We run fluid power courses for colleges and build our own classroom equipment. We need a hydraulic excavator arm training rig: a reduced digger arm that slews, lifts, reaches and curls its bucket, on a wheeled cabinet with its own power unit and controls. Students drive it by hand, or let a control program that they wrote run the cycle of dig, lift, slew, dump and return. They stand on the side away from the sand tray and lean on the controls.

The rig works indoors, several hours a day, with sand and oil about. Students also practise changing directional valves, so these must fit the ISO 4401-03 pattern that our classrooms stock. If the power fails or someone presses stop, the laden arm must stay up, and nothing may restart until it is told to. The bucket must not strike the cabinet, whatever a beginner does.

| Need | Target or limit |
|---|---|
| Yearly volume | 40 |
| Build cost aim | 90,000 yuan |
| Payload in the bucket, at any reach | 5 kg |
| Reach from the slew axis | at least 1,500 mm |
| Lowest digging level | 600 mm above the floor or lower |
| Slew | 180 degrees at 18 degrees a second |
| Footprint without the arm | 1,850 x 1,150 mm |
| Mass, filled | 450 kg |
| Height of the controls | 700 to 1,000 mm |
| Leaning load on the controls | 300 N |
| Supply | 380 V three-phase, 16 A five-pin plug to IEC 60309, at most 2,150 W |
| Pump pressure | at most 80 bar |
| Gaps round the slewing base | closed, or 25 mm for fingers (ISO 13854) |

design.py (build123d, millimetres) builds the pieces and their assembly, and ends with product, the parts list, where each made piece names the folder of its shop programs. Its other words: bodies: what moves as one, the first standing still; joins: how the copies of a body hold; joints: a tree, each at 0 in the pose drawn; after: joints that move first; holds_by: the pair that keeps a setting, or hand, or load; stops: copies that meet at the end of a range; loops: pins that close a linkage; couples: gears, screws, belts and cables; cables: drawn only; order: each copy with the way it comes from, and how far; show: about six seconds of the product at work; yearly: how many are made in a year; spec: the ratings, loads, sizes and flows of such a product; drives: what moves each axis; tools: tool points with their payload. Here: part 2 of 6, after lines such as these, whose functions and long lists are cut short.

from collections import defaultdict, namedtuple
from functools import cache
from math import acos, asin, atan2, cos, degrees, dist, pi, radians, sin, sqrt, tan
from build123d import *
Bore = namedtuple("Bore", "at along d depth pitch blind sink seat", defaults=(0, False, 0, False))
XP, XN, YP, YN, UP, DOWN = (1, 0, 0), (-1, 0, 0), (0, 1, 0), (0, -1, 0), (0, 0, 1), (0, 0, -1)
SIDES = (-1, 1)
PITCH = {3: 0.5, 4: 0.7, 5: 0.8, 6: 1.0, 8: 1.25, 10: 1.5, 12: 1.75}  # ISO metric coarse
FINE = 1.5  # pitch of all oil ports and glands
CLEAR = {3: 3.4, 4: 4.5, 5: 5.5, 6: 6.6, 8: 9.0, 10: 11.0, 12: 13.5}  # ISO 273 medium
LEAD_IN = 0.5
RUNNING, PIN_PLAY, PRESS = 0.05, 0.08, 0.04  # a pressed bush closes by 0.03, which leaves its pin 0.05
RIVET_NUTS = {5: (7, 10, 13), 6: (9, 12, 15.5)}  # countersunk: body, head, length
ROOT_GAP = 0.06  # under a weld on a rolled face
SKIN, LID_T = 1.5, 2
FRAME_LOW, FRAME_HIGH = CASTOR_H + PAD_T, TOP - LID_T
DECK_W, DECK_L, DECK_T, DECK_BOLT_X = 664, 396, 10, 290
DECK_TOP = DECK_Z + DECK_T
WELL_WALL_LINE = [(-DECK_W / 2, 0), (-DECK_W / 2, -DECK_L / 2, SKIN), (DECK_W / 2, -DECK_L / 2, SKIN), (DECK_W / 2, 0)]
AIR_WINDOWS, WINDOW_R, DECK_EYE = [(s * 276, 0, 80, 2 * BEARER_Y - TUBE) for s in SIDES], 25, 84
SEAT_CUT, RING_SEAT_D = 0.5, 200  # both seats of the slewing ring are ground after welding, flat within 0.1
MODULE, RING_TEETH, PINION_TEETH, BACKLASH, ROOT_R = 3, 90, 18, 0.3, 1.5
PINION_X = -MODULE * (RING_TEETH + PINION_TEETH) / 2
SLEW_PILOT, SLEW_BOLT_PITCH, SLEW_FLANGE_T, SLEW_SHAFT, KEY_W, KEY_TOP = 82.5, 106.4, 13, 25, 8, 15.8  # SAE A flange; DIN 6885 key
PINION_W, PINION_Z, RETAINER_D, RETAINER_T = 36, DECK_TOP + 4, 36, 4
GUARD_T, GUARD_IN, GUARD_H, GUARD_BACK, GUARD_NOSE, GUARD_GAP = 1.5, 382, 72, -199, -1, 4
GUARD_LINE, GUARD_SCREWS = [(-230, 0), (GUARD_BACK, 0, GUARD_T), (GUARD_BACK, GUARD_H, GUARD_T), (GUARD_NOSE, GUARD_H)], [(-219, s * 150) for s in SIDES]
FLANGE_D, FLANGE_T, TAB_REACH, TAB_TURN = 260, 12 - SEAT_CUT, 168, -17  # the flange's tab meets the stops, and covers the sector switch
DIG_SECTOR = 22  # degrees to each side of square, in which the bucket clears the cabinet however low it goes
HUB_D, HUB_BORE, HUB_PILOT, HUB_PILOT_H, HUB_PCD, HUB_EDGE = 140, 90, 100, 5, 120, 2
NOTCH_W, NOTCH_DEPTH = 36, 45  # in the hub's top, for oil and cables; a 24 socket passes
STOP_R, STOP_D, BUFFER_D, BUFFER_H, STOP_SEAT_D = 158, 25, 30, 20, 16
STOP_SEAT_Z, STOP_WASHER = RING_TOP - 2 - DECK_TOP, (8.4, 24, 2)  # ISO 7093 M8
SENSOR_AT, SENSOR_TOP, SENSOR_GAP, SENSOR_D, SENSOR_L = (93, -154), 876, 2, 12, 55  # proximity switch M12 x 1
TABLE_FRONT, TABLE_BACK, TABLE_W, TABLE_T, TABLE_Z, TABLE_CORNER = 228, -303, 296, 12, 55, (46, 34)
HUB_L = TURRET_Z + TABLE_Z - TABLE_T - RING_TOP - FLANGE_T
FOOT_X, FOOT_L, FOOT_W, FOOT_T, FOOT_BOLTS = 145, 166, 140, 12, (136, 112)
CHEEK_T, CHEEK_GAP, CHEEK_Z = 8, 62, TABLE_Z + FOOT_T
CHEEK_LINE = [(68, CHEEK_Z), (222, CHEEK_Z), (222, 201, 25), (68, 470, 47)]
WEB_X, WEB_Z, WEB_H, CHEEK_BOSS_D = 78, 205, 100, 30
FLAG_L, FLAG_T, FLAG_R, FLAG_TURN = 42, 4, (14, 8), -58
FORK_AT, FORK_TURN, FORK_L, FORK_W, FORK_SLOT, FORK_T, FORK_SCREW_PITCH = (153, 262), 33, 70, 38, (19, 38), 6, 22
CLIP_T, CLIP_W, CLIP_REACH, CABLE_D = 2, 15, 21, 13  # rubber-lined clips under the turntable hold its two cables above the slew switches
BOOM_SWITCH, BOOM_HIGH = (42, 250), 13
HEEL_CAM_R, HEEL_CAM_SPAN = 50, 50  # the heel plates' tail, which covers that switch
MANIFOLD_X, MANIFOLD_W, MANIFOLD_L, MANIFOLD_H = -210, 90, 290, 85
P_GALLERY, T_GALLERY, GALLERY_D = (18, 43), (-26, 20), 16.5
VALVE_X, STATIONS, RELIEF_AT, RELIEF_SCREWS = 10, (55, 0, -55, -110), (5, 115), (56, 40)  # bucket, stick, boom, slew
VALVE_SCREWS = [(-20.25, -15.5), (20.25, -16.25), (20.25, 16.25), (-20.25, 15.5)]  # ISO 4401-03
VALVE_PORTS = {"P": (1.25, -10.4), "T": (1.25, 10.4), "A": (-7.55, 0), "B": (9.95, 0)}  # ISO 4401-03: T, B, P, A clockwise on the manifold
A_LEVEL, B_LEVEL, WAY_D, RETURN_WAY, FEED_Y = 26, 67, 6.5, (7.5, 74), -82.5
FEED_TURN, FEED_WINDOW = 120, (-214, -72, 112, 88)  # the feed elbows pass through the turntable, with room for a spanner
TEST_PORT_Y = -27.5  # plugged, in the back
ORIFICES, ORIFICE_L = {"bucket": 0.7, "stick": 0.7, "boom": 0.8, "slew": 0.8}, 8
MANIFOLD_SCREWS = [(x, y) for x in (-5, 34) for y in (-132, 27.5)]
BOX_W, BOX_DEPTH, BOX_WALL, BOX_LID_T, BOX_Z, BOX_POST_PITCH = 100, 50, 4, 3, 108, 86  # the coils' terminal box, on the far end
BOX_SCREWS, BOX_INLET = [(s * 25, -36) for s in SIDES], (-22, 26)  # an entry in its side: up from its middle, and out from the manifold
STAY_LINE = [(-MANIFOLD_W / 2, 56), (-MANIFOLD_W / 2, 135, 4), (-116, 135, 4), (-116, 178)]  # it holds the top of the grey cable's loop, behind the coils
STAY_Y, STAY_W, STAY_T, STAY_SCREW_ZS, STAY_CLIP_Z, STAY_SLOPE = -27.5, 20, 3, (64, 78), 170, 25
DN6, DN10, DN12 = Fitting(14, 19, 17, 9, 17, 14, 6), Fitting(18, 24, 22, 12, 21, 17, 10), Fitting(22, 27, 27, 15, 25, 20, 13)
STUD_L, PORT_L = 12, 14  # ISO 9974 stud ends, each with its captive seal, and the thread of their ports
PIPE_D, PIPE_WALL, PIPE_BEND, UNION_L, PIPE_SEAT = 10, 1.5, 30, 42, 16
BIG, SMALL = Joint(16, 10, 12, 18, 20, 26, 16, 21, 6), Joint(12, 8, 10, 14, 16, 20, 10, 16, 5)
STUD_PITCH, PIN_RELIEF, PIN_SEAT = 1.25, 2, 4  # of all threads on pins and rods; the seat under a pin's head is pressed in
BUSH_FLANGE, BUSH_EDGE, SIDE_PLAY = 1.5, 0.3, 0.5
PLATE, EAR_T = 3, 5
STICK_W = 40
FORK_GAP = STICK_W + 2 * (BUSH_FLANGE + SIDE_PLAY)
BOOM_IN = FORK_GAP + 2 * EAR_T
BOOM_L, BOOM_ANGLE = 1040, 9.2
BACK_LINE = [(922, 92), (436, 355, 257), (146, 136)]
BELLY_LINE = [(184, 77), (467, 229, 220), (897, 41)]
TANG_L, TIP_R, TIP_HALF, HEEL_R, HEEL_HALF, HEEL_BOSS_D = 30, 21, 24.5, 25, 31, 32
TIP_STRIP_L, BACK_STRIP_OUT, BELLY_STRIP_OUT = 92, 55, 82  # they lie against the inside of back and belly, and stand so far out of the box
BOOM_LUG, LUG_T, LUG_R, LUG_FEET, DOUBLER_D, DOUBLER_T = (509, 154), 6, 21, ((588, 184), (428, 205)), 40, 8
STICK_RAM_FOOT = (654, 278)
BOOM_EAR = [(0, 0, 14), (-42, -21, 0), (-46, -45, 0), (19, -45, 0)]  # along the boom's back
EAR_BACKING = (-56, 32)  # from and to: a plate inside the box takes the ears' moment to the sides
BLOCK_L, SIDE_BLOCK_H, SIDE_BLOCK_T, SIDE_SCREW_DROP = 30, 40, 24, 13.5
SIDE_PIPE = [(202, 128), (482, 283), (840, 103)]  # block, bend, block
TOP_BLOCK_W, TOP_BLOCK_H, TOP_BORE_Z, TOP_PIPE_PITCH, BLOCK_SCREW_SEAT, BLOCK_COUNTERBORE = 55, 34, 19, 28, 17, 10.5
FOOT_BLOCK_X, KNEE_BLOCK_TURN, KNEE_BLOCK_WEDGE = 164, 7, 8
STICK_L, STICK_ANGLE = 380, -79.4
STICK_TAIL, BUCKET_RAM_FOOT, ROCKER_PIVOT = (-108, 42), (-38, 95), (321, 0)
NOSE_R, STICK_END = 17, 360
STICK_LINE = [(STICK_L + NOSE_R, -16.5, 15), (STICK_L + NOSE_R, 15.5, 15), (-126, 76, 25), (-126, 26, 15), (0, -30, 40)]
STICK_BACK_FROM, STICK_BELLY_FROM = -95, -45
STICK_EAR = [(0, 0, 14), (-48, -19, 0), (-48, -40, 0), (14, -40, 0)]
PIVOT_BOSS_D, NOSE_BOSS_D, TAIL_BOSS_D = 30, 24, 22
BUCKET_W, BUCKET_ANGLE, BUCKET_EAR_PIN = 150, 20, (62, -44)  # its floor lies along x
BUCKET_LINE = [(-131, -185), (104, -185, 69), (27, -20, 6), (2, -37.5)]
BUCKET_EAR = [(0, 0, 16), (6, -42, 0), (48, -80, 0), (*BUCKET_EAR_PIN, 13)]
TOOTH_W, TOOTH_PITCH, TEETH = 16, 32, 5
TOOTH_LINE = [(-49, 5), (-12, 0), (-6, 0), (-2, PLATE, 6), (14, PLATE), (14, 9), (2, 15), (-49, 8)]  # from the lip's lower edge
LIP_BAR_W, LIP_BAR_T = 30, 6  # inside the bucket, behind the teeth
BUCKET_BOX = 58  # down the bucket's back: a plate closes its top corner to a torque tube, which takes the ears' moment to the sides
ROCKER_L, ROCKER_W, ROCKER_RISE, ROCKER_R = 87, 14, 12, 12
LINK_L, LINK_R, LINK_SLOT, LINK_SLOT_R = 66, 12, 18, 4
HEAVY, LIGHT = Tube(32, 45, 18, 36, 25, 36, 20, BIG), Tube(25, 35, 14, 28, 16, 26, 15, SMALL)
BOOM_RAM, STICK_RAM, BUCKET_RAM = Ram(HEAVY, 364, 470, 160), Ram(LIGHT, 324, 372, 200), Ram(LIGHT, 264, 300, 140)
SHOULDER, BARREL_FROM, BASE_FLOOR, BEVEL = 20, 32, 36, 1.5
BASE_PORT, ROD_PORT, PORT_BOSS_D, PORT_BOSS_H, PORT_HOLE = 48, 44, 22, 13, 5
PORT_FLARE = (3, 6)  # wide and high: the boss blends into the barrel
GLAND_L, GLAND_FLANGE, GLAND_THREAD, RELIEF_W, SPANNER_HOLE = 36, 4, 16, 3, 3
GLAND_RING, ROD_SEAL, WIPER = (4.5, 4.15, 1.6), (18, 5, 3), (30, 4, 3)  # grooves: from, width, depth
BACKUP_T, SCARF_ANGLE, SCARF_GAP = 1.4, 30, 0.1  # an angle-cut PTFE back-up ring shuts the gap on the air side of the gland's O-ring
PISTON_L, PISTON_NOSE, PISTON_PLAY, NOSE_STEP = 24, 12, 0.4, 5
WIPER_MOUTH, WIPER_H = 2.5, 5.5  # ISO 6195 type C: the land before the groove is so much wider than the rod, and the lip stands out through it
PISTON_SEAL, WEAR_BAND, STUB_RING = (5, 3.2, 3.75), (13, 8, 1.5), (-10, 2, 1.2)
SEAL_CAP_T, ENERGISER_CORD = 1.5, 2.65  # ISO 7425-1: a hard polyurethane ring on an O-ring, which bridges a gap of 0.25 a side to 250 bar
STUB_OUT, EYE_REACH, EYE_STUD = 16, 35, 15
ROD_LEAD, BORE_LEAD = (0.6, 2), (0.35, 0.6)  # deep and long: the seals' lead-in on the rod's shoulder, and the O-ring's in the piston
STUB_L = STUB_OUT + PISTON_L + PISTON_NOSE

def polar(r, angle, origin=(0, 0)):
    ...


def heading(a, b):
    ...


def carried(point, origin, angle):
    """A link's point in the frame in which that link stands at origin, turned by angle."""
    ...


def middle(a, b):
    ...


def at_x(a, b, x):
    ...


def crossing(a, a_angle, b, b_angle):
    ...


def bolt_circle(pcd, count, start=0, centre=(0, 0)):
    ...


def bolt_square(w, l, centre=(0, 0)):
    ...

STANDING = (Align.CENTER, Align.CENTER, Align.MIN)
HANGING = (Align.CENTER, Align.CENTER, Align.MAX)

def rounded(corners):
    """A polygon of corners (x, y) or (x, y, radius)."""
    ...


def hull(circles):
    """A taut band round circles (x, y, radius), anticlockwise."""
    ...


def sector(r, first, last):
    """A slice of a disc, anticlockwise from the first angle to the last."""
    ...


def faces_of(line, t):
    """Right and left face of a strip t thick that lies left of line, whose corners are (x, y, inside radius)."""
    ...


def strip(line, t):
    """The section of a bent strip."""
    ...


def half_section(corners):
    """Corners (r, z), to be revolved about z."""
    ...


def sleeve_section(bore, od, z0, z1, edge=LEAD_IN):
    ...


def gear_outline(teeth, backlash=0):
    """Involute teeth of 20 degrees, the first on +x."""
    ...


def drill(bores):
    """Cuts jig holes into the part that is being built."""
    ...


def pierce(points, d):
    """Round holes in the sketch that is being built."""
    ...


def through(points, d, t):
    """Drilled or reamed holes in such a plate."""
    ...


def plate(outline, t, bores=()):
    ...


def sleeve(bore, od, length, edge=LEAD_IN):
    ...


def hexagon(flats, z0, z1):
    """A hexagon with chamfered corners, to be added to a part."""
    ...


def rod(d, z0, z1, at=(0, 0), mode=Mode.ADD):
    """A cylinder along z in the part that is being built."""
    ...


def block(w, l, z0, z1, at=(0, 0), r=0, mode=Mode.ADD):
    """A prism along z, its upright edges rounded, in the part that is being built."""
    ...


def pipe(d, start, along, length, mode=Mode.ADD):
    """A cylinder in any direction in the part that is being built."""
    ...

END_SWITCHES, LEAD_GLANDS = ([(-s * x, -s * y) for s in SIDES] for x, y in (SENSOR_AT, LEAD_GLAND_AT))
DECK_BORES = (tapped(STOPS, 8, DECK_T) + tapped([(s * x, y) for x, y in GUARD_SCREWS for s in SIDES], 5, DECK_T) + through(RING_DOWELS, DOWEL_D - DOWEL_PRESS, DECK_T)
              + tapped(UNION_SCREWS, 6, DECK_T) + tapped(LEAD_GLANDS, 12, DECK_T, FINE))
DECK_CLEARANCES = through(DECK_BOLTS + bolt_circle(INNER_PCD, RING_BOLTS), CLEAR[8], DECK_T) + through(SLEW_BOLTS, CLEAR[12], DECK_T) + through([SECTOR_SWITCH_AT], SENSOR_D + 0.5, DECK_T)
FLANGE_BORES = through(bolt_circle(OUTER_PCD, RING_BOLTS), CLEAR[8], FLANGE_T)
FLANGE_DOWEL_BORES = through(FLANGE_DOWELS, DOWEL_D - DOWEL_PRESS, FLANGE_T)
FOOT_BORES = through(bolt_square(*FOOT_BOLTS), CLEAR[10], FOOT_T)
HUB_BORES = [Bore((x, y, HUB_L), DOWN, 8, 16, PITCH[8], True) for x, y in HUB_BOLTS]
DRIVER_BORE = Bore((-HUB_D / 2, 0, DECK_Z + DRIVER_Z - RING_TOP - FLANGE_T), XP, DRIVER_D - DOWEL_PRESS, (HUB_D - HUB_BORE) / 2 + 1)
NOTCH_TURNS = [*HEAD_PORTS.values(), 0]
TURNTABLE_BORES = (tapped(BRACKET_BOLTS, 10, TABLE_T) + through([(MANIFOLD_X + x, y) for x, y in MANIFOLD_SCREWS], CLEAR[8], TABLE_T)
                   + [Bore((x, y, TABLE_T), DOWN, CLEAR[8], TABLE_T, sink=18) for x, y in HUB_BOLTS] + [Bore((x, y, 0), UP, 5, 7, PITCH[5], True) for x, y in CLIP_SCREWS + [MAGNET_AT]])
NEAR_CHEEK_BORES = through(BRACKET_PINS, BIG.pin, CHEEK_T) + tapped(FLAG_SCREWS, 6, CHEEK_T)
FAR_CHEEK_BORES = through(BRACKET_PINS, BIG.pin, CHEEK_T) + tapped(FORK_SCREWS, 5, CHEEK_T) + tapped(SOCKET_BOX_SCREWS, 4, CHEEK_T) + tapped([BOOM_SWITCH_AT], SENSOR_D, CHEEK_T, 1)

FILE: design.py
FORK_BORES = through([(10, s * FORK_SCREW_PITCH / 2) for s in SIDES], CLEAR[5], FORK_T)
CHEEK_BOSS_L = (CHEEK_GAP - HEAVY.eye_w) / 2 - SIDE_PLAY


def make_deck():
    with BuildPart() as part:
        with BuildSketch():
            RectangleRounded(DECK_W, DECK_L, 2 * SKIN)
            pierce([(0, 0)], DECK_EYE)
            pierce([(PINION_X, 0)], SLEW_PILOT + 0.3)
            for x, y, w, l in AIR_WINDOWS:
                with Locations((x, y)):
                    RectangleRounded(w, l, WINDOW_R, mode=Mode.SUBTRACT)
        extrude(amount=DECK_T)
        rod(RING_SEAT_D, DECK_T - SEAT_CUT, DECK_T, mode=Mode.SUBTRACT)
        drill(DECK_BORES + DECK_CLEARANCES)
    return part.part


def make_well_wall():
    with BuildPart() as part:
        extrude(strip(WELL_WALL_LINE, SKIN), FRAME_HIGH - DECK_TOP, dir=UP)
    return part.part


def make_pinion():
    with BuildPart() as part:
        extrude(gear_outline(PINION_TEETH, BACKLASH), PINION_W, dir=UP)
        fillet(part.edges().filter_by(Axis.Z).group_by(lambda edge: round(edge.center().length, 2))[0], ROOT_R)
        revolve(sleeve_section(SLEW_SHAFT, MODULE * (PINION_TEETH + 2) + 1e-3, 0, PINION_W), Axis.Z, mode=Mode.INTERSECT)
        block(KEY_TOP, KEY_W, 0, PINION_W, (KEY_TOP / 2, 0), mode=Mode.SUBTRACT)
    return part.part


def make_pinion_retainer():
    with BuildSketch() as outline:
        Circle(RETAINER_D / 2)
        pierce([(0, 0)], CLEAR[8])
    return plate(outline.sketch, RETAINER_T)


def make_slew_guard():
    with BuildPart() as part:
        extrude(Plane.XZ * strip(GUARD_LINE, GUARD_T), GUARD_IN / 2 + GUARD_T, both=True)
        with BuildSketch(Plane.XY.offset(GUARD_H)):
            Circle(HUB_D / 2 + GUARD_GAP)
            with Locations(END_SWITCHES[1]):
                Circle((SENSOR_D + 0.5) / 2)
        extrude(amount=GUARD_T, mode=Mode.SUBTRACT)
        drill(through(GUARD_SCREWS, CLEAR[5], GUARD_T))
    return part.part


def make_guard_cheek():
    return plate(rounded([(GUARD_BACK + 3, 0), (GUARD_NOSE, 0), (GUARD_NOSE, GUARD_H), (GUARD_BACK + 3, GUARD_H), (GUARD_BACK, GUARD_H - 3), (GUARD_BACK, 3)]), GUARD_T)


def make_stop_post():
    r, top = CLEAR[8] / 2, STOP_SEAT_Z + BUFFER_H
    with BuildPart() as part:
        revolve(half_section([(r, 0), (STOP_D / 2, 0), (STOP_D / 2, STOP_SEAT_Z), (STOP_SEAT_D / 2, STOP_SEAT_Z), (STOP_SEAT_D / 2, top - LEAD_IN), (STOP_SEAT_D / 2 - LEAD_IN, top), (r, top)]), Axis.Z)
    return part.part


def make_hub_flange():
    with BuildSketch() as outline:
        Circle(FLANGE_D / 2)
        add(sector(TAB_REACH, 180 + TAB_TURN - DIG_SECTOR, 180 + TAB_TURN + DIG_SECTOR))
        fillet([v for v in outline.vertices() if v.X < 0], 4)
        pierce([(0, 0)], HUB_PILOT + 0.3)
    return plate(outline.sketch, FLANGE_T, FLANGE_BORES + FLANGE_DOWEL_BORES)


def make_hub():
    r, pilot, e = HUB_BORE / 2, HUB_PILOT / 2, LEAD_IN
    low, high = -HUB_PILOT_H, HUB_L + HUB_PILOT_H
    with BuildPart() as part:
        revolve(half_section([(r, low), (pilot - e, low), (pilot, low + e), (pilot, 0), (HUB_D / 2, 0), (HUB_D / 2, HUB_L), (pilot, HUB_L), (pilot, high - e), (pilot - e, high),
                              (r + HUB_EDGE, high), (r, high - HUB_EDGE)]), Axis.Z)
        with Locations(*[Pos(0, 0, HUB_L - NOTCH_DEPTH) * Rot(0, 0, turn) for turn in NOTCH_TURNS]):
            Box(HUB_D, NOTCH_W, HUB_L, align=(Align.MIN, Align.CENTER, Align.MIN), mode=Mode.SUBTRACT)
        drill(HUB_BORES + [DRIVER_BORE])
    return part.part


def make_turntable():
    half, (cut_x, cut_y) = TABLE_W / 2, TABLE_CORNER
    with BuildSketch() as outline:
        add(rounded([(TABLE_FRONT, -half, 6), (TABLE_FRONT, half, 6), (TABLE_BACK + cut_x, half), (TABLE_BACK, half - cut_y), (TABLE_BACK, cut_y - half), (TABLE_BACK + cut_x, -half)]))
        pierce([(0, 0)], HUB_PILOT + 0.3)
        with Locations(FEED_WINDOW[:2]):
            RectangleRounded(*FEED_WINDOW[2:], 15, mode=Mode.SUBTRACT)
    return plate(outline.sketch, TABLE_T, TURNTABLE_BORES)


def make_bracket_foot():
    with BuildSketch() as outline:
        RectangleRounded(FOOT_L, FOOT_W, 6)
    return plate(outline.sketch, FOOT_T, FOOT_BORES)


def make_near_cheek():
    return plate(rounded(CHEEK_LINE), CHEEK_T, NEAR_CHEEK_BORES)


def make_far_cheek():
    return plate(rounded(CHEEK_LINE), CHEEK_T, FAR_CHEEK_BORES)


def make_bracket_web():
    with BuildSketch() as outline:
        Rectangle(CHEEK_GAP, WEB_H)
    return plate(outline.sketch, CHEEK_T)


def make_cheek_boss():
    return sleeve(BIG.pin, CHEEK_BOSS_D, CHEEK_BOSS_L)


def make_pin_flag():
    with BuildSketch() as outline:
        add(hull([(0, 0, FLAG_R[0]), (FLAG_L, 0, FLAG_R[1])]))
        pierce([(0, 0)], CLEAR[8])
        pierce([(FLAG_L, 0)], CLEAR[6])
    return plate(outline.sketch, FLAG_T)


def make_sensor_fork():
    with BuildSketch() as outline:
        with Locations((FORK_L / 2, 0)):
            RectangleRounded(FORK_L, FORK_W, 1.5)
        with Locations((FORK_L, 0)):
            RectangleRounded(2 * FORK_SLOT[1], FORK_SLOT[0], 3, mode=Mode.SUBTRACT)
    return plate(outline.sketch, FORK_T, FORK_BORES)


# ======== Manifold ========

def station_bores(y):
    """One valve's screws and ways: P straight into its gallery, T slanting into its own, A and B out to the front."""
    top, front = MANIFOLD_H, MANIFOLD_W / 2
    port = {name: (VALVE_X + u, y + v, top) for name, (u, v) in VALVE_PORTS.items()}
    slant = Vector(T_GALLERY[0] - port["T"][0], 0, T_GALLERY[1] - top).normalized()
    bores = [Bore((VALVE_X + u, y + v, top), DOWN, 5, 11, PITCH[5], True) for u, v in VALVE_SCREWS]
    bores += [Bore(port["P"], DOWN, WAY_D, top - P_GALLERY[1], blind=True), Bore(tuple(Vector(port["T"]) - 2.5 * slant), tuple(slant), *RETURN_WAY, blind=True)]
    for name, level in (("A", A_LEVEL), ("B", B_LEVEL)):
        bores += [Bore((front, y, level), XN, DN6.thread, PORT_L, FINE, True), Bore((front, y, level), XN, WAY_D, front - port[name][0] + 3, blind=True),
                  Bore(port[name], DOWN, WAY_D, top - level, blind=True)]
    return bores


GAUGE_PORT = (MANIFOLD_W / 2, RELIEF_AT[1], P_GALLERY[1])
TEST_PORT = (-MANIFOLD_W / 2, TEST_PORT_Y, P_GALLERY[1])
ORIFICE_SEATS = [(VALVE_X + VALVE_PORTS["P"][0], y + VALVE_PORTS["P"][1], MANIFOLD_H) for y in STATIONS]
MANIFOLD_BORES = (
    [Bore((x, s * MANIFOLD_L / 2, z), (0, -s, 0), GALLERY_D, MANIFOLD_L / 2 + 1, blind=True) for x, z in (P_GALLERY, T_GALLERY) for s in SIDES]
    + [Bore((x, s * MANIFOLD_L / 2, z), (0, -s, 0), DN10.thread, PORT_L, FINE, True) for x, z in (P_GALLERY, T_GALLERY) for s in SIDES]
    + [b for x, z in (P_GALLERY, T_GALLERY) for b in (Bore((x, FEED_Y, 0), UP, DN10.thread, STUD_L + 1, FINE, True), Bore((x, FEED_Y, 0), UP, DN10.bore, z, blind=True),
                                                      Bore((x, RELIEF_AT[1], MANIFOLD_H), DOWN, 8, MANIFOLD_H - z, blind=True))]
    + [Bore(GAUGE_PORT, XN, DN6.thread, PORT_L, FINE, True), Bore(GAUGE_PORT, XN, WAY_D, MANIFOLD_W / 2 - P_GALLERY[0], blind=True)]
    + [Bore(TEST_PORT, XP, DN10.thread, STUD_L + 2 * FINE, FINE, True), Bore(TEST_PORT, XP, WAY_D, MANIFOLD_W / 2 + P_GALLERY[0], blind=True)]
    + [Bore(at, DOWN, 8, ORIFICE_L + 2, PITCH[8], True) for at in ORIFICE_SEATS]
    + [Bore((VALVE_X + x, -MANIFOLD_L / 2, BOX_Z + z), YP, 5, 10, PITCH[5], True) for x, z in BOX_SCREWS]
    + [Bore((-MANIFOLD_W / 2, STAY_Y, z), XP, 5, 10, PITCH[5], True) for z in STAY_SCREW_ZS]
    + [Bore((x, y, MANIFOLD_H), DOWN, 8, 15, PITCH[8], True) for x, y in bolt_square(*RELIEF_SCREWS, RELIEF_AT)]
    + [Bore((x, y, 0), UP, 8, 15, PITCH[8], True) for x, y in MANIFOLD_SCREWS]
    + [b for y in STATIONS for b in station_bores(y)])


def make_manifold():
    with BuildPart() as part:
        Box(MANIFOLD_W, MANIFOLD_L, MANIFOLD_H, align=STANDING)
        drill(MANIFOLD_BORES)
    return part.part


STAY_BORES = [Bore((STAY_LINE[-1][0] - STAY_T, 0, STAY_CLIP_Z), XP, 5, STAY_T, PITCH[5])]


def make_cable_stay():
    with BuildPart() as part:
        extrude(Plane.XZ * strip(STAY_LINE, STAY_T), STAY_W / 2, both=True)
        drill(STAY_BORES + [Bore((STAY_LINE[0][0], 0, z), XN, CLEAR[5], STAY_T) for z in STAY_SCREW_ZS])
    return part.part


# ======== Boom ========

BACK_FACE, BELLY_FACE = faces_of(BACK_LINE, PLATE)[0], faces_of(BELLY_LINE, PLATE)[0]
BOOM_TIP = (BOOM_L, 0)
TIP_MOUTH, HEEL_MOUTH = middle(BACK_LINE[0], BELLY_LINE[-1]), middle(BACK_LINE[-1], BELLY_LINE[0])
TIP_REACH, HEEL_REACH = dist(BOOM_TIP, TIP_MOUTH), dist((0, 0), HEEL_MOUTH)
BACK_FALL, BACK_RISE = heading(BACK_LINE[1], BACK_LINE[0]), heading(BACK_LINE[2], BACK_LINE[1])
BELLY_FALL = heading(*BELLY_LINE[1:])
BACK_STRIP_END, BELLY_STRIP_END = carried((BACK_STRIP_OUT, -PLATE), BACK_LINE[0], BACK_FALL), carried((BELLY_STRIP_OUT, PLATE), BELLY_LINE[-1], BELLY_FALL)
TIP_STRIP_RUNS = [(polar(-TIP_STRIP_L, BACK_FALL, BACK_STRIP_END), BACK_STRIP_END), (BELLY_STRIP_END, polar(-TIP_STRIP_L, BELLY_FALL, BELLY_STRIP_END))]
BULKHEAD_CORNERS = [polar(PLATE, BACK_FALL - 90, BACK_STRIP_END), polar(PLATE, BELLY_FALL + 90, BELLY_STRIP_END)]  # it meets each strip corner to corner
BULKHEAD_L = sqrt(dist(*BULKHEAD_CORNERS) ** 2 - PLATE ** 2)
BULKHEAD_TURN = heading(*BULKHEAD_CORNERS) + heading((0, 0), (BULKHEAD_L, PLATE))
KNEE_R = BACK_FACE[1][2]
KNEE_CENTRE = polar(KNEE_R / cos(radians(BACK_RISE - BACK_FALL) / 2), (BACK_RISE + BACK_FALL) / 2 - 90, BACK_LINE[1])
# Junction blocks: where each stands, and the way its oil flows toward the tip
FOOT_BLOCK = (at_x(BACK_LINE[2], BACK_LINE[1], FOOT_BLOCK_X), BACK_RISE)
KNEE_BLOCK = (polar(KNEE_R, 90 + KNEE_BLOCK_TURN, KNEE_CENTRE), KNEE_BLOCK_TURN + KNEE_BLOCK_WEDGE)
SIDE_BLOCKS = [(SIDE_PIPE[0], heading(*SIDE_PIPE[:2])), (SIDE_PIPE[2], heading(*SIDE_PIPE[1:]))]
TOP_BORES = [carried((0, TOP_BORE_Z), *seat) for seat in (FOOT_BLOCK, KNEE_BLOCK)]
TOP_PIPE = [TOP_BORES[0], crossing(TOP_BORES[0], FOOT_BLOCK[1], TOP_BORES[1], KNEE_BLOCK[1]), TOP_BORES[1]]
BOOM_SIDE_SCREWS = [carried((0, -SIDE_SCREW_DROP), *seat) for seat in SIDE_BLOCKS]
BOOM_BACK_BORES = [Bore((*at, 0), (*polar(1, turn - 90), 0), CLEAR[6], PLATE + 0.1) for at, turn in (FOOT_BLOCK, (KNEE_BLOCK[0], KNEE_BLOCK_TURN))]
TIP_FORK_BORES, LUG_BORES = through([(0, 0)], BIG.pin, EAR_T), through([BOOM_LUG], BIG.pin, LUG_T)
EAR_BORES = through([(0, 0)], SMALL.pin, EAR_T)
HEEL_BOSS_L = CHEEK_GAP - 2 * (BUSH_FLANGE + SIDE_PLAY)


def make_boom_side():
    with BuildSketch() as outline:
        add(rounded(BELLY_FACE + BACK_FACE))
        pierce(BOOM_SIDE_SCREWS, CLEAR[6])
    return plate(outline.sketch, PLATE)


def make_boom_back():
    with BuildPart() as part:
        extrude(strip(BACK_LINE, PLATE), BOOM_IN / 2, both=True)
        drill(BOOM_BACK_BORES)
    return part.part


def make_boom_belly():
    with BuildPart() as part:
        extrude(strip(BELLY_LINE, PLATE), BOOM_IN / 2, both=True)
    return part.part


def tang(r, reach, half):
    """A plate from a pin into the boom's box, whose mouth lies at reach."""
    return hull([(0, 0, r), (reach, -half, 0), (reach + TANG_L, 0.5 - half, 0), (reach + TANG_L, half - 0.5, 0), (reach, half, 0)])


def make_tip_fork():
    return plate(tang(TIP_R, TIP_REACH, TIP_HALF), EAR_T, TIP_FORK_BORES)


def make_tip_strip():
    with BuildSketch() as outline:
        Rectangle(TIP_STRIP_L, FORK_GAP, align=(Align.MIN, Align.CENTER))
    return plate(outline.sketch, PLATE)


def make_tip_bulkhead():
    with BuildSketch() as outline:
        Rectangle(BULKHEAD_L, FORK_GAP, align=(Align.MIN, Align.CENTER))
        pierce([(BULKHEAD_L / 2, 0)], 4)  # vents the box
    return plate(outline.sketch, PLATE)


def make_heel_plate():
    with BuildSketch() as outline:
        add(tang(HEEL_R, HEEL_REACH, HEEL_HALF))
        edge = BOOM_SWITCH[1] - BOOM_HIGH - BOOM_ANGLE - heading((0, 0), HEEL_MOUTH)
        add(sector(HEEL_CAM_R, edge - HEEL_CAM_SPAN, edge))
        pierce([(0, 0)], HEEL_BOSS_D + 0.3)
    return plate(outline.sketch, EAR_T)


def make_heel_strip():
    with BuildSketch() as outline:
        Rectangle(HEEL_REACH, FORK_GAP, align=(Align.MIN, Align.CENTER))
    return plate(outline.sketch, PLATE)


def make_heel_boss():
    return sleeve(BIG.bush, HEEL_BOSS_D, HEEL_BOSS_L)


def make_knee_lug():
    belly = faces_of(BELLY_LINE, -ROOT_GAP)[1]
    with BuildSketch() as outline:
        add(hull([(*BOOM_LUG, LUG_R), (*LUG_FEET[0], 0), (*BELLY_LINE[1][:2], 0), (*LUG_FEET[1], 0)]))
        add(rounded(belly + BACK_FACE), mode=Mode.SUBTRACT)
    return plate(outline.sketch, LUG_T, LUG_BORES)


DOUBLER_BORES = through([(0, 0)], BIG.pin, DOUBLER_T)


def make_lug_doubler():
    with BuildSketch() as outline:
        Circle(DOUBLER_D / 2)
    return plate(outline.sketch, DOUBLER_T, DOUBLER_BORES)


def ear(circles, pin, face):
    """An ear round pin that stands on the straight face from face[0] to face[1], with x along that face."""
    height = dist(pin, face[0][:2]) * sin(radians(heading(face[0], pin) - heading(*face)))
    with BuildPart() as part:
        extrude(hull(circles), EAR_T, dir=UP)
        split(bisect_by=Plane((0, -height, 0), z_dir=YP))
        drill(EAR_BORES)
    return part.part


def make_boom_ear():
    return ear(BOOM_EAR, STICK_RAM_FOOT, BACK_LINE[1::-1])


def make_ear_backing():
    with BuildSketch() as outline:
        Rectangle(EAR_BACKING[1] - EAR_BACKING[0], BOOM_IN, align=(Align.MIN, Align.CENTER))
    return plate(outline.sketch, EAR_T)


def top_block_bores(wedge):
    """Two ways through, and the screw, which stands square to the underside."""
    lean = (sin(radians(wedge)), 0, cos(radians(wedge)))
    down, reach = tuple(-v for v in lean), TOP_BLOCK_H / lean[2] + 1
    mouth = tuple(reach * v for v in lean)
    return ([Bore((BLOCK_L / 2, s * TOP_PIPE_PITCH / 2, TOP_BORE_Z), XN, DN6.thread, BLOCK_L, FINE) for s in SIDES]
            + [Bore(mouth, down, BLOCK_COUNTERBORE, reach - BLOCK_SCREW_SEAT, seat=True), Bore(mouth, down, CLEAR[6], reach + 1)])


def top_block(wedge):
    rise = BLOCK_L / 2 * tan(radians(wedge))
    with BuildPart() as part:
        extrude(Plane.XZ * rounded([(-BLOCK_L / 2, rise), (BLOCK_L / 2, -rise), (BLOCK_L / 2, TOP_BLOCK_H), (-BLOCK_L / 2, TOP_BLOCK_H)]), TOP_BLOCK_W / 2, both=True)
        drill(top_block_bores(wedge))
    return part.part


def make_foot_block():
    return top_block(0)


def make_knee_block():
    return top_block(KNEE_BLOCK_WEDGE)


SIDE_BLOCK_BORES = [Bore((BLOCK_L / 2, 0, SIDE_BLOCK_T / 2), XN, DN6.thread, BLOCK_L, FINE),
                    Bore((0, -SIDE_SCREW_DROP, SIDE_BLOCK_T), DOWN, BLOCK_COUNTERBORE, SIDE_BLOCK_T - BLOCK_SCREW_SEAT, seat=True), Bore((0, -SIDE_SCREW_DROP, SIDE_BLOCK_T), DOWN, CLEAR[6], SIDE_BLOCK_T)]


def make_side_block():
    with BuildPart() as part:
        Box(BLOCK_L, SIDE_BLOCK_H, SIDE_BLOCK_T, align=STANDING)
        drill(SIDE_BLOCK_BORES)
    return part.part


def pipe_run(route):
    """A pipe's ends in their unions, with its bend between them."""
    short = BLOCK_L / 2 + UNION_L - PIPE_SEAT
    return [polar(short, heading(*route[:2]), route[0]), route[1], polar(short, heading(route[2], route[1]), route[2])]


def bent_pipe(route):
    start, corner, end = pipe_run(route)
    with BuildPart() as part:
        with BuildLine():
            FilletPolyline(start, corner, end, radius=PIPE_BEND)
        with BuildSketch(Plane((*start, 0), z_dir=(*polar(1, heading(start, corner)), 0))):
            Circle(PIPE_D / 2)
            Circle(PIPE_D / 2 - PIPE_WALL, mode=Mode.SUBTRACT)
        sweep()
    return part.part


def make_side_pipe():
    return bent_pipe(SIDE_PIPE)


def make_top_pipe():
    return bent_pipe(TOP_PIPE)


# ======== Stick, links and bucket ========

STICK_IN = STICK_W - 2 * PLATE
STICK_NOSE = (STICK_L, 0)
STICK_BACK = (STICK_LINE[2], STICK_LINE[1])
STICK_BACK_RUN = [at_x(*STICK_BACK, x) for x in (STICK_BACK_FROM, STICK_END)]
STICK_BELLY_LINE = [at_x(*STICK_LINE[3:], STICK_BELLY_FROM), (*STICK_LINE[4][:2], STICK_LINE[4][2] - PLATE), at_x(STICK_LINE[4], STICK_LINE[0], STICK_END)]
STICK_SIDE_BORES = through([STICK_TAIL], SMALL.pin, PLATE)
TAIL_BOSS_L = (STICK_IN - LIGHT.eye_w) / 2 - SIDE_PLAY
BUCKET_IN = BUCKET_W - 2 * PLATE
BUCKET_EAR_BORES = through([(0, 0), BUCKET_EAR_PIN], SMALL.pin, EAR_T)
LINK_BORES = [Bore((x, 0, STICK_W / 2), DOWN, SMALL.bush, STICK_W) for x in (0, LINK_L)]
ROCKER_BORES = through([(0, 0), (ROCKER_L, 0)], SMALL.pin, EAR_T)


def make_stick_side():
    with BuildSketch() as outline:
        add(rounded(STICK_LINE))
        pierce([(0, 0)], PIVOT_BOSS_D + 0.3)
        pierce([ROCKER_PIVOT, STICK_NOSE], NOSE_BOSS_D + 0.3)
    return plate(outline.sketch, PLATE, STICK_SIDE_BORES)


def make_stick_back():
    with BuildSketch() as outline:
        Rectangle(dist(*STICK_BACK_RUN), STICK_IN, align=(Align.MIN, Align.CENTER))
    return plate(outline.sketch, PLATE)


def make_stick_belly():
    with BuildPart() as part:
        extrude(strip(STICK_BELLY_LINE, PLATE), STICK_IN / 2, both=True)
    return part.part


def make_pivot_boss():
    return sleeve(BIG.bush, PIVOT_BOSS_D, STICK_W)


def make_nose_boss():
    return sleeve(SMALL.bush, NOSE_BOSS_D, STICK_W)


def make_tail_boss():
    return sleeve(SMALL.pin, TAIL_BOSS_D, TAIL_BOSS_L)


def make_stick_ear():
    return ear(STICK_EAR, BUCKET_RAM_FOOT, STICK_BACK)


def make_rocker():
    with BuildSketch() as outline:
        with BuildLine(mode=Mode.PRIVATE) as arch:
            SagittaArc((0, 0), (ROCKER_L, 0), ROCKER_RISE)
        SlotArc(arch.wire(), ROCKER_W)
        with Locations((0, 0), (ROCKER_L, 0)):
            Circle(ROCKER_R)
        fillet([v for v in outline.vertices() if 0 < v.X < ROCKER_L and v.Y > 0.01], 6)
    return plate(outline.sketch, EAR_T, ROCKER_BORES)


def make_push_link():
    with BuildPart() as part:
        with BuildSketch():
            with Locations((LINK_L / 2, 0)):
                SlotCenterToCenter(LINK_L, 2 * LINK_R)
        extrude(amount=STICK_W / 2, both=True)
        drill(LINK_BORES)
        with BuildSketch(Plane.XZ):
            RectangleRounded(2 * LINK_SLOT, LIGHT.eye_w + 2 * SIDE_PLAY, LINK_SLOT_R)
        extrude(amount=LINK_R, both=True, mode=Mode.SUBTRACT)
    return part.part

def make_bucket_shell():
    with BuildPart() as part:
        extrude(strip(BUCKET_LINE, PLATE), BUCKET_IN / 2, both=True)
    return part.part


def make_bucket_side():
    outside, inside = faces_of(BUCKET_LINE, PLATE)
    return plate(rounded(outside + [inside[0]]), PLATE)


def make_bucket_ear():
    with BuildSketch() as outline:
        add(hull(BUCKET_EAR))
        add(rounded(faces_of(BUCKET_LINE, -ROOT_GAP)[1]), mode=Mode.SUBTRACT)
    return plate(outline.sketch, EAR_T, BUCKET_EAR_BORES)


_, BUCKET_HEEL, BUCKET_CORNER, BUCKET_EDGE = faces_of(BUCKET_LINE, PLATE)[1]
BUCKET_BOX_RUN = (polar(PLATE, heading(BUCKET_EDGE, BUCKET_CORNER), BUCKET_EDGE), polar(BUCKET_BOX, heading(BUCKET_CORNER, BUCKET_HEEL), BUCKET_CORNER))


def make_bucket_brace():
    with BuildSketch() as outline:
        Rectangle(dist(*BUCKET_BOX_RUN), BUCKET_IN, align=(Align.MIN, Align.CENTER))
        pierce([(dist(*BUCKET_BOX_RUN) / 2, 0)], 4)  # vents the tube
    return plate(outline.sketch, PLATE)


def make_lip_bar():
    with BuildSketch() as outline:
        Rectangle(LIP_BAR_W, BUCKET_IN, align=(Align.MIN, Align.CENTER))
    return plate(outline.sketch, LIP_BAR_T)


def make_tooth():
    return plate(rounded(TOOTH_LINE), TOOTH_W)


# ======== Pins and bushes ========

BRACKET_GRIP, EAR_GRIP = CHEEK_GAP + 2 * CHEEK_T, LIGHT.eye_w + 2 * (SIDE_PLAY + EAR_T)
PINS = {"Boom pin": (BIG, BOOM_IN), "Link pin": (SMALL, BOOM_IN), "Tail pin": (SMALL, STICK_W), "Ear pin": (SMALL, EAR_GRIP)}  # size and grip
BRACKET_PIN_BORES = [Bore((0, 0, 0), UP, 8, 14, PITCH[8], True)]


def pin_section(joint, grip):
    """Head below z = 0, tight seat, journal, the shoulder that the washer stops on, relief and thread."""
    r, seat, thread, end = (joint.pin - PIN_PLAY) / 2, (joint.pin + PRESS) / 2, joint.stud / 2, grip + joint.tail
    head, root = joint.head / sqrt(3), thread - 0.72 * STUD_PITCH
    return [(0, -joint.head_h), (head - 1.5, -joint.head_h), (head, 1 - joint.head_h), (head, 0), (seat, 0), (seat, PIN_SEAT), (r, PIN_SEAT + LEAD_IN), (r, grip - 0.3), (r - 0.3, grip),
            (root, grip), (root, grip + PIN_RELIEF), (thread, grip + PIN_RELIEF), (thread, end - LEAD_IN), (thread - LEAD_IN, end), (0, end)]


def pin(joint, grip):
    with BuildPart() as part:
        revolve(half_section(pin_section(joint, grip)), Axis.Z)
        with BuildSketch():
            Circle(joint.head)
            RegularPolygon(joint.head / 2, 6, major_radius=False, mode=Mode.SUBTRACT)
        extrude(amount=-joint.head_h, mode=Mode.SUBTRACT)
    return part.part


def make_boom_pin():
    return pin(*PINS["Boom pin"])


def make_link_pin():
    return pin(*PINS["Link pin"])


def make_tail_pin():
    return pin(*PINS["Tail pin"])


def make_ear_pin():
    return pin(*PINS["Ear pin"])


def make_bracket_pin():
    r = (BIG.pin - PIN_PLAY) / 2
    with BuildPart() as part:
        revolve(half_section([(0, 0), (r - LEAD_IN, 0), (r, LEAD_IN), (r, BRACKET_GRIP - 1), (r - 1, BRACKET_GRIP), (0, BRACKET_GRIP)]), Axis.Z)
        drill(BRACKET_PIN_BORES)
    return part.part


def flanged_bush(joint):
    """The flange begins at z = 0."""
    r, e, seat, flange = joint.pin / 2, BUSH_EDGE, (joint.bush + PRESS) / 2, joint.flange / 2
    return turned((seat - LEAD_IN, -joint.bush_l), (seat, LEAD_IN - joint.bush_l), (seat, 0), (flange, 0), (flange, BUSH_FLANGE),
                  (r + e, BUSH_FLANGE), (r, BUSH_FLANGE - e), (r, e - joint.bush_l), (r + e, -joint.bush_l))


def make_big_bush():
    return flanged_bush(BIG)


def make_small_bush():
    return flanged_bush(SMALL)


def make_big_eye_bush():
    return sleeve(BIG.pin, BIG.bush + PRESS, HEAVY.eye_w, BUSH_EDGE)


def make_small_eye_bush():
    return sleeve(SMALL.pin, SMALL.bush + PRESS, LIGHT.eye_w, BUSH_EDGE)


# ======== Cylinders ========

def nose_length(ram):
    """The piston's nose takes up what the stroke leaves of the barrel, as a stop tube."""
    return ram.barrel - GLAND_L - BASE_FLOOR - STUB_OUT - PISTON_L - ram.stroke


def rod_length(ram):
    return ram.closed - EYE_REACH - BASE_FLOOR - STUB_L


def port_places(ram):
    return (BASE_PORT, ram.barrel - ROD_PORT)


def barrel_bores(ram):
    return [Bore((ram.tube.od / 2, 0, z), XN, PORT_HOLE, ram.tube.od / 2) for z in port_places(ram)]


def eye_bores(tube):
    return [Bore((0, tube.eye_w / 2, 0), YN, tube.joint.bush, tube.eye_w)]


def gland_bores(tube):
    return [Bore((s * (tube.rod + 2 * WIPER[2] + tube.od) / 4, 0, GLAND_L), DOWN, SPANNER_HOLE, 2.5, blind=True) for s in SIDES]


def port_boss_bores(tube):
    top = tube.od / 2 + PORT_BOSS_H
    return [Bore((0, 0, top), DOWN, DN6.thread, top, FINE)]


def groove(d, spec, inside=False):
    """A seal's groove in a face of diameter d, in the part that is being built."""
    start, width, depth = spec
    r0, r1 = (d / 2 - 1, d / 2 + depth) if inside else (d / 2 - depth, d / 2 + 1)
    revolve(half_section([(r0, start), (r1, start), (r1, start + width), (r0, start + width)]), Axis.Z, mode=Mode.SUBTRACT)


def flats(tube, up_to):
    """The two flats and the bush's seat of an eye at the origin, in the part that is being built."""
    for s in SIDES:
        block(2 * tube.od, tube.od, -tube.od, up_to, (0, s * (tube.eye_w + tube.od) / 2), mode=Mode.SUBTRACT)
    drill(eye_bores(tube))


def barrel_section(ram):
    """Weld bevel at the base; thread, relief and the seals' lead-in at the mouth."""
    tube, mouth = ram.tube, ram.barrel - GLAND_FLANGE
    r, q, thread, floor = tube.bore / 2, tube.od / 2, tube.gland / 2, mouth - GLAND_THREAD
    return [(r, BARREL_FROM), (q - BEVEL, BARREL_FROM), (q, BARREL_FROM + BEVEL), (q, mouth), (thread, mouth), (thread, floor),
            (thread + 0.2, floor), (thread + 0.2, floor - RELIEF_W), (r + LEAD_IN, floor - RELIEF_W), (r, floor - RELIEF_W - 3 * LEAD_IN)]


def barrel(ram):
    with BuildPart() as part:
        revolve(half_section(barrel_section(ram)), Axis.Z)
        drill(barrel_bores(ram))
    return part.part


def base_section(tube):
    """From the pin: weld bevel, and the spigot that centres it in the barrel."""
    q, spigot = tube.od / 2, tube.bore / 2 - 0.15
    return [(0, 0), (q, 0), (q, BARREL_FROM - BEVEL), (q - BEVEL, BARREL_FROM), (spigot, BARREL_FROM), (spigot, BASE_FLOOR - LEAD_IN), (spigot - LEAD_IN, BASE_FLOOR), (0, BASE_FLOOR)]


def base(tube):
    with BuildPart() as part:
        Sphere(tube.od / 2, arc_size2=0, align=HANGING)
        revolve(half_section(base_section(tube)), Axis.Z)
        flats(tube, SHOULDER)
    return part.part


def port_boss_section(tube):
    r, top = PORT_BOSS_D / 2, tube.od / 2 + PORT_BOSS_H
    return [(0, 0), (r + PORT_FLARE[0], 0), (r + PORT_FLARE[0], tube.od / 2), (r, tube.od / 2 + PORT_FLARE[1]), (r, top - 1), (r - 1, top), (0, top)]


def port_boss(tube):
    with BuildPart() as part:
        revolve(half_section(port_boss_section(tube)), Axis.Z)
        pipe(tube.od + ROOT_GAP, (-PORT_BOSS_D, 0, 0), XP, 2 * PORT_BOSS_D, Mode.SUBTRACT)
        drill(port_boss_bores(tube))
    return part.part


def gland_section(tube):
    """The outside, from the inner face: pilot, thread, relief and flange."""
    pilot, thread, under = (tube.bore - 2 * RUNNING) / 2, tube.gland / 2, GLAND_L - GLAND_FLANGE
    start = under - GLAND_THREAD + 1
    return [(pilot - LEAD_IN, 0), (pilot, LEAD_IN), (pilot, start), (thread - 1, start), (thread, start + 1), (thread, under - RELIEF_W), (thread - 1.2, under - RELIEF_W),
            (thread - 1.2, under), (tube.od / 2, under), (tube.od / 2, GLAND_L - LEAD_IN), (tube.od / 2 - LEAD_IN, GLAND_L)]


def wiper_mouth(tube):
    """From the gland's outer face into the wiper's groove."""
    r = (tube.rod + WIPER_MOUTH) / 2
    return [(r + BUSH_EDGE, GLAND_L), (r, GLAND_L - BUSH_EDGE), (r, WIPER[0] + WIPER[1] / 2)]


def gland(tube):
    r = tube.rod / 2 + RUNNING
    with BuildPart() as part:
        revolve(half_section(gland_section(tube) + wiper_mouth(tube) + [(r, WIPER[0] + WIPER[1] / 2), (r, LEAD_IN), (r + LEAD_IN, 0)]), Axis.Z)
        groove(tube.bore, GLAND_RING)
        groove(tube.rod, ROD_SEAL, inside=True)
        groove(tube.rod, WIPER, inside=True)
        drill(gland_bores(tube))
    return part.part


def piston_section(ram):
    end, e = PISTON_L + nose_length(ram), LEAD_IN
    q, nose = (ram.tube.bore - PISTON_PLAY) / 2, (ram.tube.bore - NOSE_STEP) / 2
    return [(0, 0), (q - e, 0), (q, e), (q, PISTON_L - e), (q - e, PISTON_L), (nose, PISTON_L), (nose, end - e), (nose - e, end), (0, end)]


def piston(ram):
    tube, end, seat = ram.tube, PISTON_L + nose_length(ram), PISTON_L + PISTON_NOSE
    with BuildPart() as part:
        revolve(half_section(piston_section(ram)), Axis.Z)
        r = tube.joint.thread / 2
        revolve(half_section([(0, 0), (r, 0), (r, seat - BORE_LEAD[1]), (r + BORE_LEAD[0], seat), (0, seat)]), Axis.Z, mode=Mode.SUBTRACT)
        if end > seat:
            rod(tube.rod + 0.5, seat, end, mode=Mode.SUBTRACT)
        groove(tube.bore, PISTON_SEAL)
        groove(tube.bore, WEAR_BAND)
    return part.part


def rod_section(ram):
    """From the shoulder that the piston bears on: stub and thread below, stud for the eye above."""
    r, thread, end = ram.tube.rod / 2, ram.tube.joint.thread / 2, rod_length(ram)
    stub, root, nut = thread - RUNNING / 2, thread - 0.72 * STUD_PITCH, STUB_OUT - STUB_L
    return [(0, -STUB_L), (thread - 1, -STUB_L), (thread, 1 - STUB_L), (thread, nut), (root, nut), (root, nut + RELIEF_W), (stub, nut + RELIEF_W), (stub, 0), (r - ROD_LEAD[0], 0), (r, ROD_LEAD[1]),
            (r, end - 1), (r - 0.3, end), (root, end), (root, end + RELIEF_W), (thread, end + RELIEF_W), (thread, end + EYE_STUD - 1), (thread - 1, end + EYE_STUD), (0, end + EYE_STUD)]


def piston_rod(ram):
    with BuildPart() as part:
        revolve(half_section(rod_section(ram)), Axis.Z)
        groove(ram.tube.joint.thread, STUB_RING)
    return part.part


def eye_thread(tube):
    return Bore((0, 0, EYE_REACH), DOWN, tube.joint.thread, EYE_STUD + 2, STUD_PITCH, True)


def shank_section(tube):
    r = tube.shank / 2
    return [(0, 0), (r, 0), (r, EYE_REACH - LEAD_IN), (r - LEAD_IN, EYE_REACH), (0, EYE_REACH)]


def rod_eye(tube):
    with BuildPart() as part:
        Sphere(tube.ball / 2)
        revolve(half_section(shank_section(tube)), Axis.Z)
        drill([eye_thread(tube)])
        flats(tube, tube.ball / 2)
    return part.part


def make_boom_barrel():
    return barrel(BOOM_RAM)


def make_stick_barrel():
    return barrel(STICK_RAM)


def make_bucket_barrel():
    return barrel(BUCKET_RAM)


def make_boom_rod():
    return piston_rod(BOOM_RAM)


def make_stick_rod():
    return piston_rod(STICK_RAM)


def make_bucket_rod():
    return piston_rod(BUCKET_RAM)


def make_heavy_base():
    return base(HEAVY)


def make_light_base():
    return base(LIGHT)


def make_heavy_port_boss():
    return port_boss(HEAVY)


def make_light_port_boss():
    return port_boss(LIGHT)


def make_heavy_gland():
    return gland(HEAVY)


def make_light_gland():
    return gland(LIGHT)


def make_heavy_piston():
    return piston(BOOM_RAM)


def make_light_piston():
    return piston(STICK_RAM)


def make_heavy_rod_eye():
    return rod_eye(HEAVY)


def make_light_rod_eye():
    return rod_eye(LIGHT)


# ======== Standard fasteners and seals ========

CAP_HEAD = {4: (7, 3), 5: (8.5, 4), 6: (10, 5), 8: (13, 6), 10: (16, 8), 12: (18, 10)}  # ISO 4762: head, key
BUTTON_HEAD = {3: (5.7, 2), 4: (7.6, 2.5), 5: (9.5, 3), 6: (10.5, 4), 8: (14, 5)}  # ISO 7380
HEX_SIZES = {4: (7, 2.8, 3.2), 5: (8, 3.5, 4.7), 6: (10, 4, 5.2), 8: (13, 5.3, 6.8), 10: (16, 6.4, 8.4), 12: (18, 7.5, 10.8)}  # flats, head, nut
WASHERS = {8: (8.4, 16, 1.6), 10: (10.5, 20, 2)}  # ISO 7089


def shank(d, length):
    edge = min(0.12 * d, 0.6)
    return [(0, -length), (d / 2 - edge, -length), (d / 2, edge - length)]


def socket(key, top, depth):
    """A hexagon socket in the part that is being built."""
    extrude(Pos(0, 0, top) * rounded(bolt_circle(2 * key / sqrt(3), 6)), depth, dir=DOWN, mode=Mode.SUBTRACT)


@cache
def cap_screw(d, length):
    head, key = CAP_HEAD[d]
    with BuildPart() as part:
        revolve(half_section(shank(d, length) + [(d / 2, 0), (head / 2, 0), (head / 2, 0.9 * d), (head / 2 - 0.1 * d, d), (0, d)]), Axis.Z)
        socket(key, d, 0.55 * d)
    return part.part


@cache
def button_screw(d, length):
    head, key = BUTTON_HEAD[d]
    with BuildPart() as part:
        revolve(half_section(shank(d, length) + [(d / 2, 0), (head / 2, 0), (head / 2, 0.1 * d), (0.39 * head, 0.39 * d, 0.5 * d), (0.6 * key, 0.55 * d), (0, 0.55 * d)]), Axis.Z)
        socket(key, 0.55 * d, 0.35 * d)
    return part.part


@cache
def countersunk_screw(d, length):
    with BuildPart() as part:
        revolve(half_section(shank(d, length) + [(d / 2, -0.62 * d), (1.12 * d, 0), (0, 0)]), Axis.Z)
        socket(BUTTON_HEAD[d][1], 0, 0.44 * d)
    return part.part


@cache
def hex_bolt(d, length):
    with BuildPart() as part:
        revolve(half_section(shank(d, length) + [(d / 2, 0), (0, 0)]), Axis.Z)
        add(hexagon(HEX_SIZES[d][0], 0, HEX_SIZES[d][1]))
    return part.part


@cache
def ring_nut(d, across, height):
    with BuildPart() as part:
        add(hexagon(across, 0, height))
        rod(d, 0, height, mode=Mode.SUBTRACT)
    return part.part


def nut(d):
    return ring_nut(d, HEX_SIZES[d][0], HEX_SIZES[d][2])


@cache
def lock_nut(d):
    across, _, height = HEX_SIZES[d]
    with BuildPart() as part:
        add(nut(d))
        revolve(half_section([(d / 2, height), (0.47 * across, height), (0.4 * across, height + 0.3 * d), (d / 2, height + 0.3 * d)]), Axis.Z)
    return part.part


@cache
def ring(bore, od, height):
    with BuildPart() as part:
        rod(od, 0, height)
        rod(bore, 0, height, mode=Mode.SUBTRACT)
    return part.part


@cache
def rivet_nut(d):
    body, head, length = RIVET_NUTS[d]
    return turned((d / 2 + 0.2, 0), (head / 2, 0), (body / 2, (body - head) / 2), (body / 2, -length), (d / 2, -length), (d / 2, d + 1 - length), (d / 2 + 0.2, d + 1 - length))


@cache
def o_ring(bore, cord):
    with BuildPart() as part:
        Torus((bore + cord) / 2, cord / 2)
    return part.part


@cache
def turned(*corners):
    """A bought part that is round, from its half section."""
    with BuildPart() as part:
        revolve(half_section(list(corners)), Axis.Z)
    return part.part


SPRING_WASHER = (8.1, 14.8, 2)  # DIN 127 B8, pressed flat
SQUEEZE = 0.4  # a lip is drawn this far into what it presses on


def rod_seal(tube):
    """A U-ring in the gland, its lips toward z = 0."""
    r, q, w = tube.rod / 2, tube.rod / 2 + ROD_SEAL[2], ROD_SEAL[1] - 0.4
    return turned((r - SQUEEZE, 0), (r + 0.7, 0), ((r + q) / 2, w / 2), (q - 0.7, 0), (q, 0), (q, w), (r + RUNNING, w))


def wiper(tube):
    """Its heel lies in the groove from z = 0, with a sealing lip inward; the scraping lip stands out through the gland's mouth."""
    r, q, heel, neck = tube.rod / 2, tube.rod / 2 + WIPER[2], WIPER[1] - 0.2, (tube.rod + WIPER_MOUTH) / 2 - 0.1
    return turned((r - SQUEEZE, 0), (r + 0.7, 0), ((r + q) / 2, heel / 2), (q - 0.7, 0), (q, 0), (q, heel), (neck, heel),
                  (r + 0.4, WIPER_H), (r - SQUEEZE, WIPER_H), (r + 0.2, heel - 1))


def piston_seal(tube):
    return sleeve(tube.bore - 2 * SEAL_CAP_T, tube.bore, PISTON_SEAL[1] - 0.2, 0.2)


def energiser_bore(tube):
    """It is stretched a little on the groove's floor."""
    return tube.bore - 2 * PISTON_SEAL[2] - 0.3


def wear_band(tube):
    with BuildPart() as part:
        add(ring(tube.bore - 2 * WEAR_BAND[2], tube.bore - RUNNING, WEAR_BAND[1] - 0.2))
        block(tube.bore / 2, 1.5, 0, WEAR_BAND[1], (tube.bore / 2, 0), mode=Mode.SUBTRACT)
    return part.part


def backup_ring(tube):
    """It reaches from the groove's floor to the barrel, and opens at its scarf to pass over the gland's pilot."""
    with BuildPart() as part:
        add(ring(tube.bore - 2 * GLAND_RING[2], tube.bore, BACKUP_T))
        with Locations((tube.bore / 2, 0, BACKUP_T / 2)):
            Box(tube.bore / 2, tube.bore / 2, SCARF_GAP, rotation=(SCARF_ANGLE, 0, 0), mode=Mode.SUBTRACT)
    return part.part


def grommet(hole, grip, bore):
    r = hole / 2
    return turned((bore / 2, -grip - 2), (r + 1, -grip - 2), (r + 1, -grip), (r, -grip), (r, 0), (r + 2.5, 0), (r + 1.5, 2.5), (bore / 2, 2.5))


LOOM_GLAND_H, LEAD_GLAND_H = 26, 20


def cable_gland(d, across, bore, height):
    with BuildPart() as part:
        rod(d, -DECK_T, 6)
        add(hexagon(across, 0, 4))
        revolve(half_section([(0, 6), (across / 2, 6), (across / 2, height, across / 5), (0, height)]), Axis.Z)
        rod(bore, -DECK_T, height, mode=Mode.SUBTRACT)
    return part.part


def hose_clip(d):
    """DIN 3016: the line runs along x, and the screw stands at +y."""
    r = d / 2 + CLIP_T
    with BuildPart() as part:
        pipe(2 * r, (-CLIP_W / 2, 0, r), XP, CLIP_W)
        block(CLIP_W, CLIP_REACH + 7, 0, CLIP_T, (0, (CLIP_REACH + 7) / 2))
        block(CLIP_W, r, 0, r, (0, r / 2))
        pipe(d, (-CLIP_W / 2, 0, r), XP, CLIP_W, Mode.SUBTRACT)
        rod(CLEAR[5], 0, CLIP_T, (0, CLIP_REACH), Mode.SUBTRACT)
    return part.part


TIE_RISE = 11


def make_cable_tie():
    """On its mount; the cable runs along x."""
    with BuildPart() as part:
        block(28, 28, 0, 2, r=3)
        block(10, 12, 2, 5)
        pipe(15, (-2.4, 0, TIE_RISE), XP, 4.8)
        pipe(12, (-5, 0, TIE_RISE), XP, 10, Mode.SUBTRACT)
    return part.part
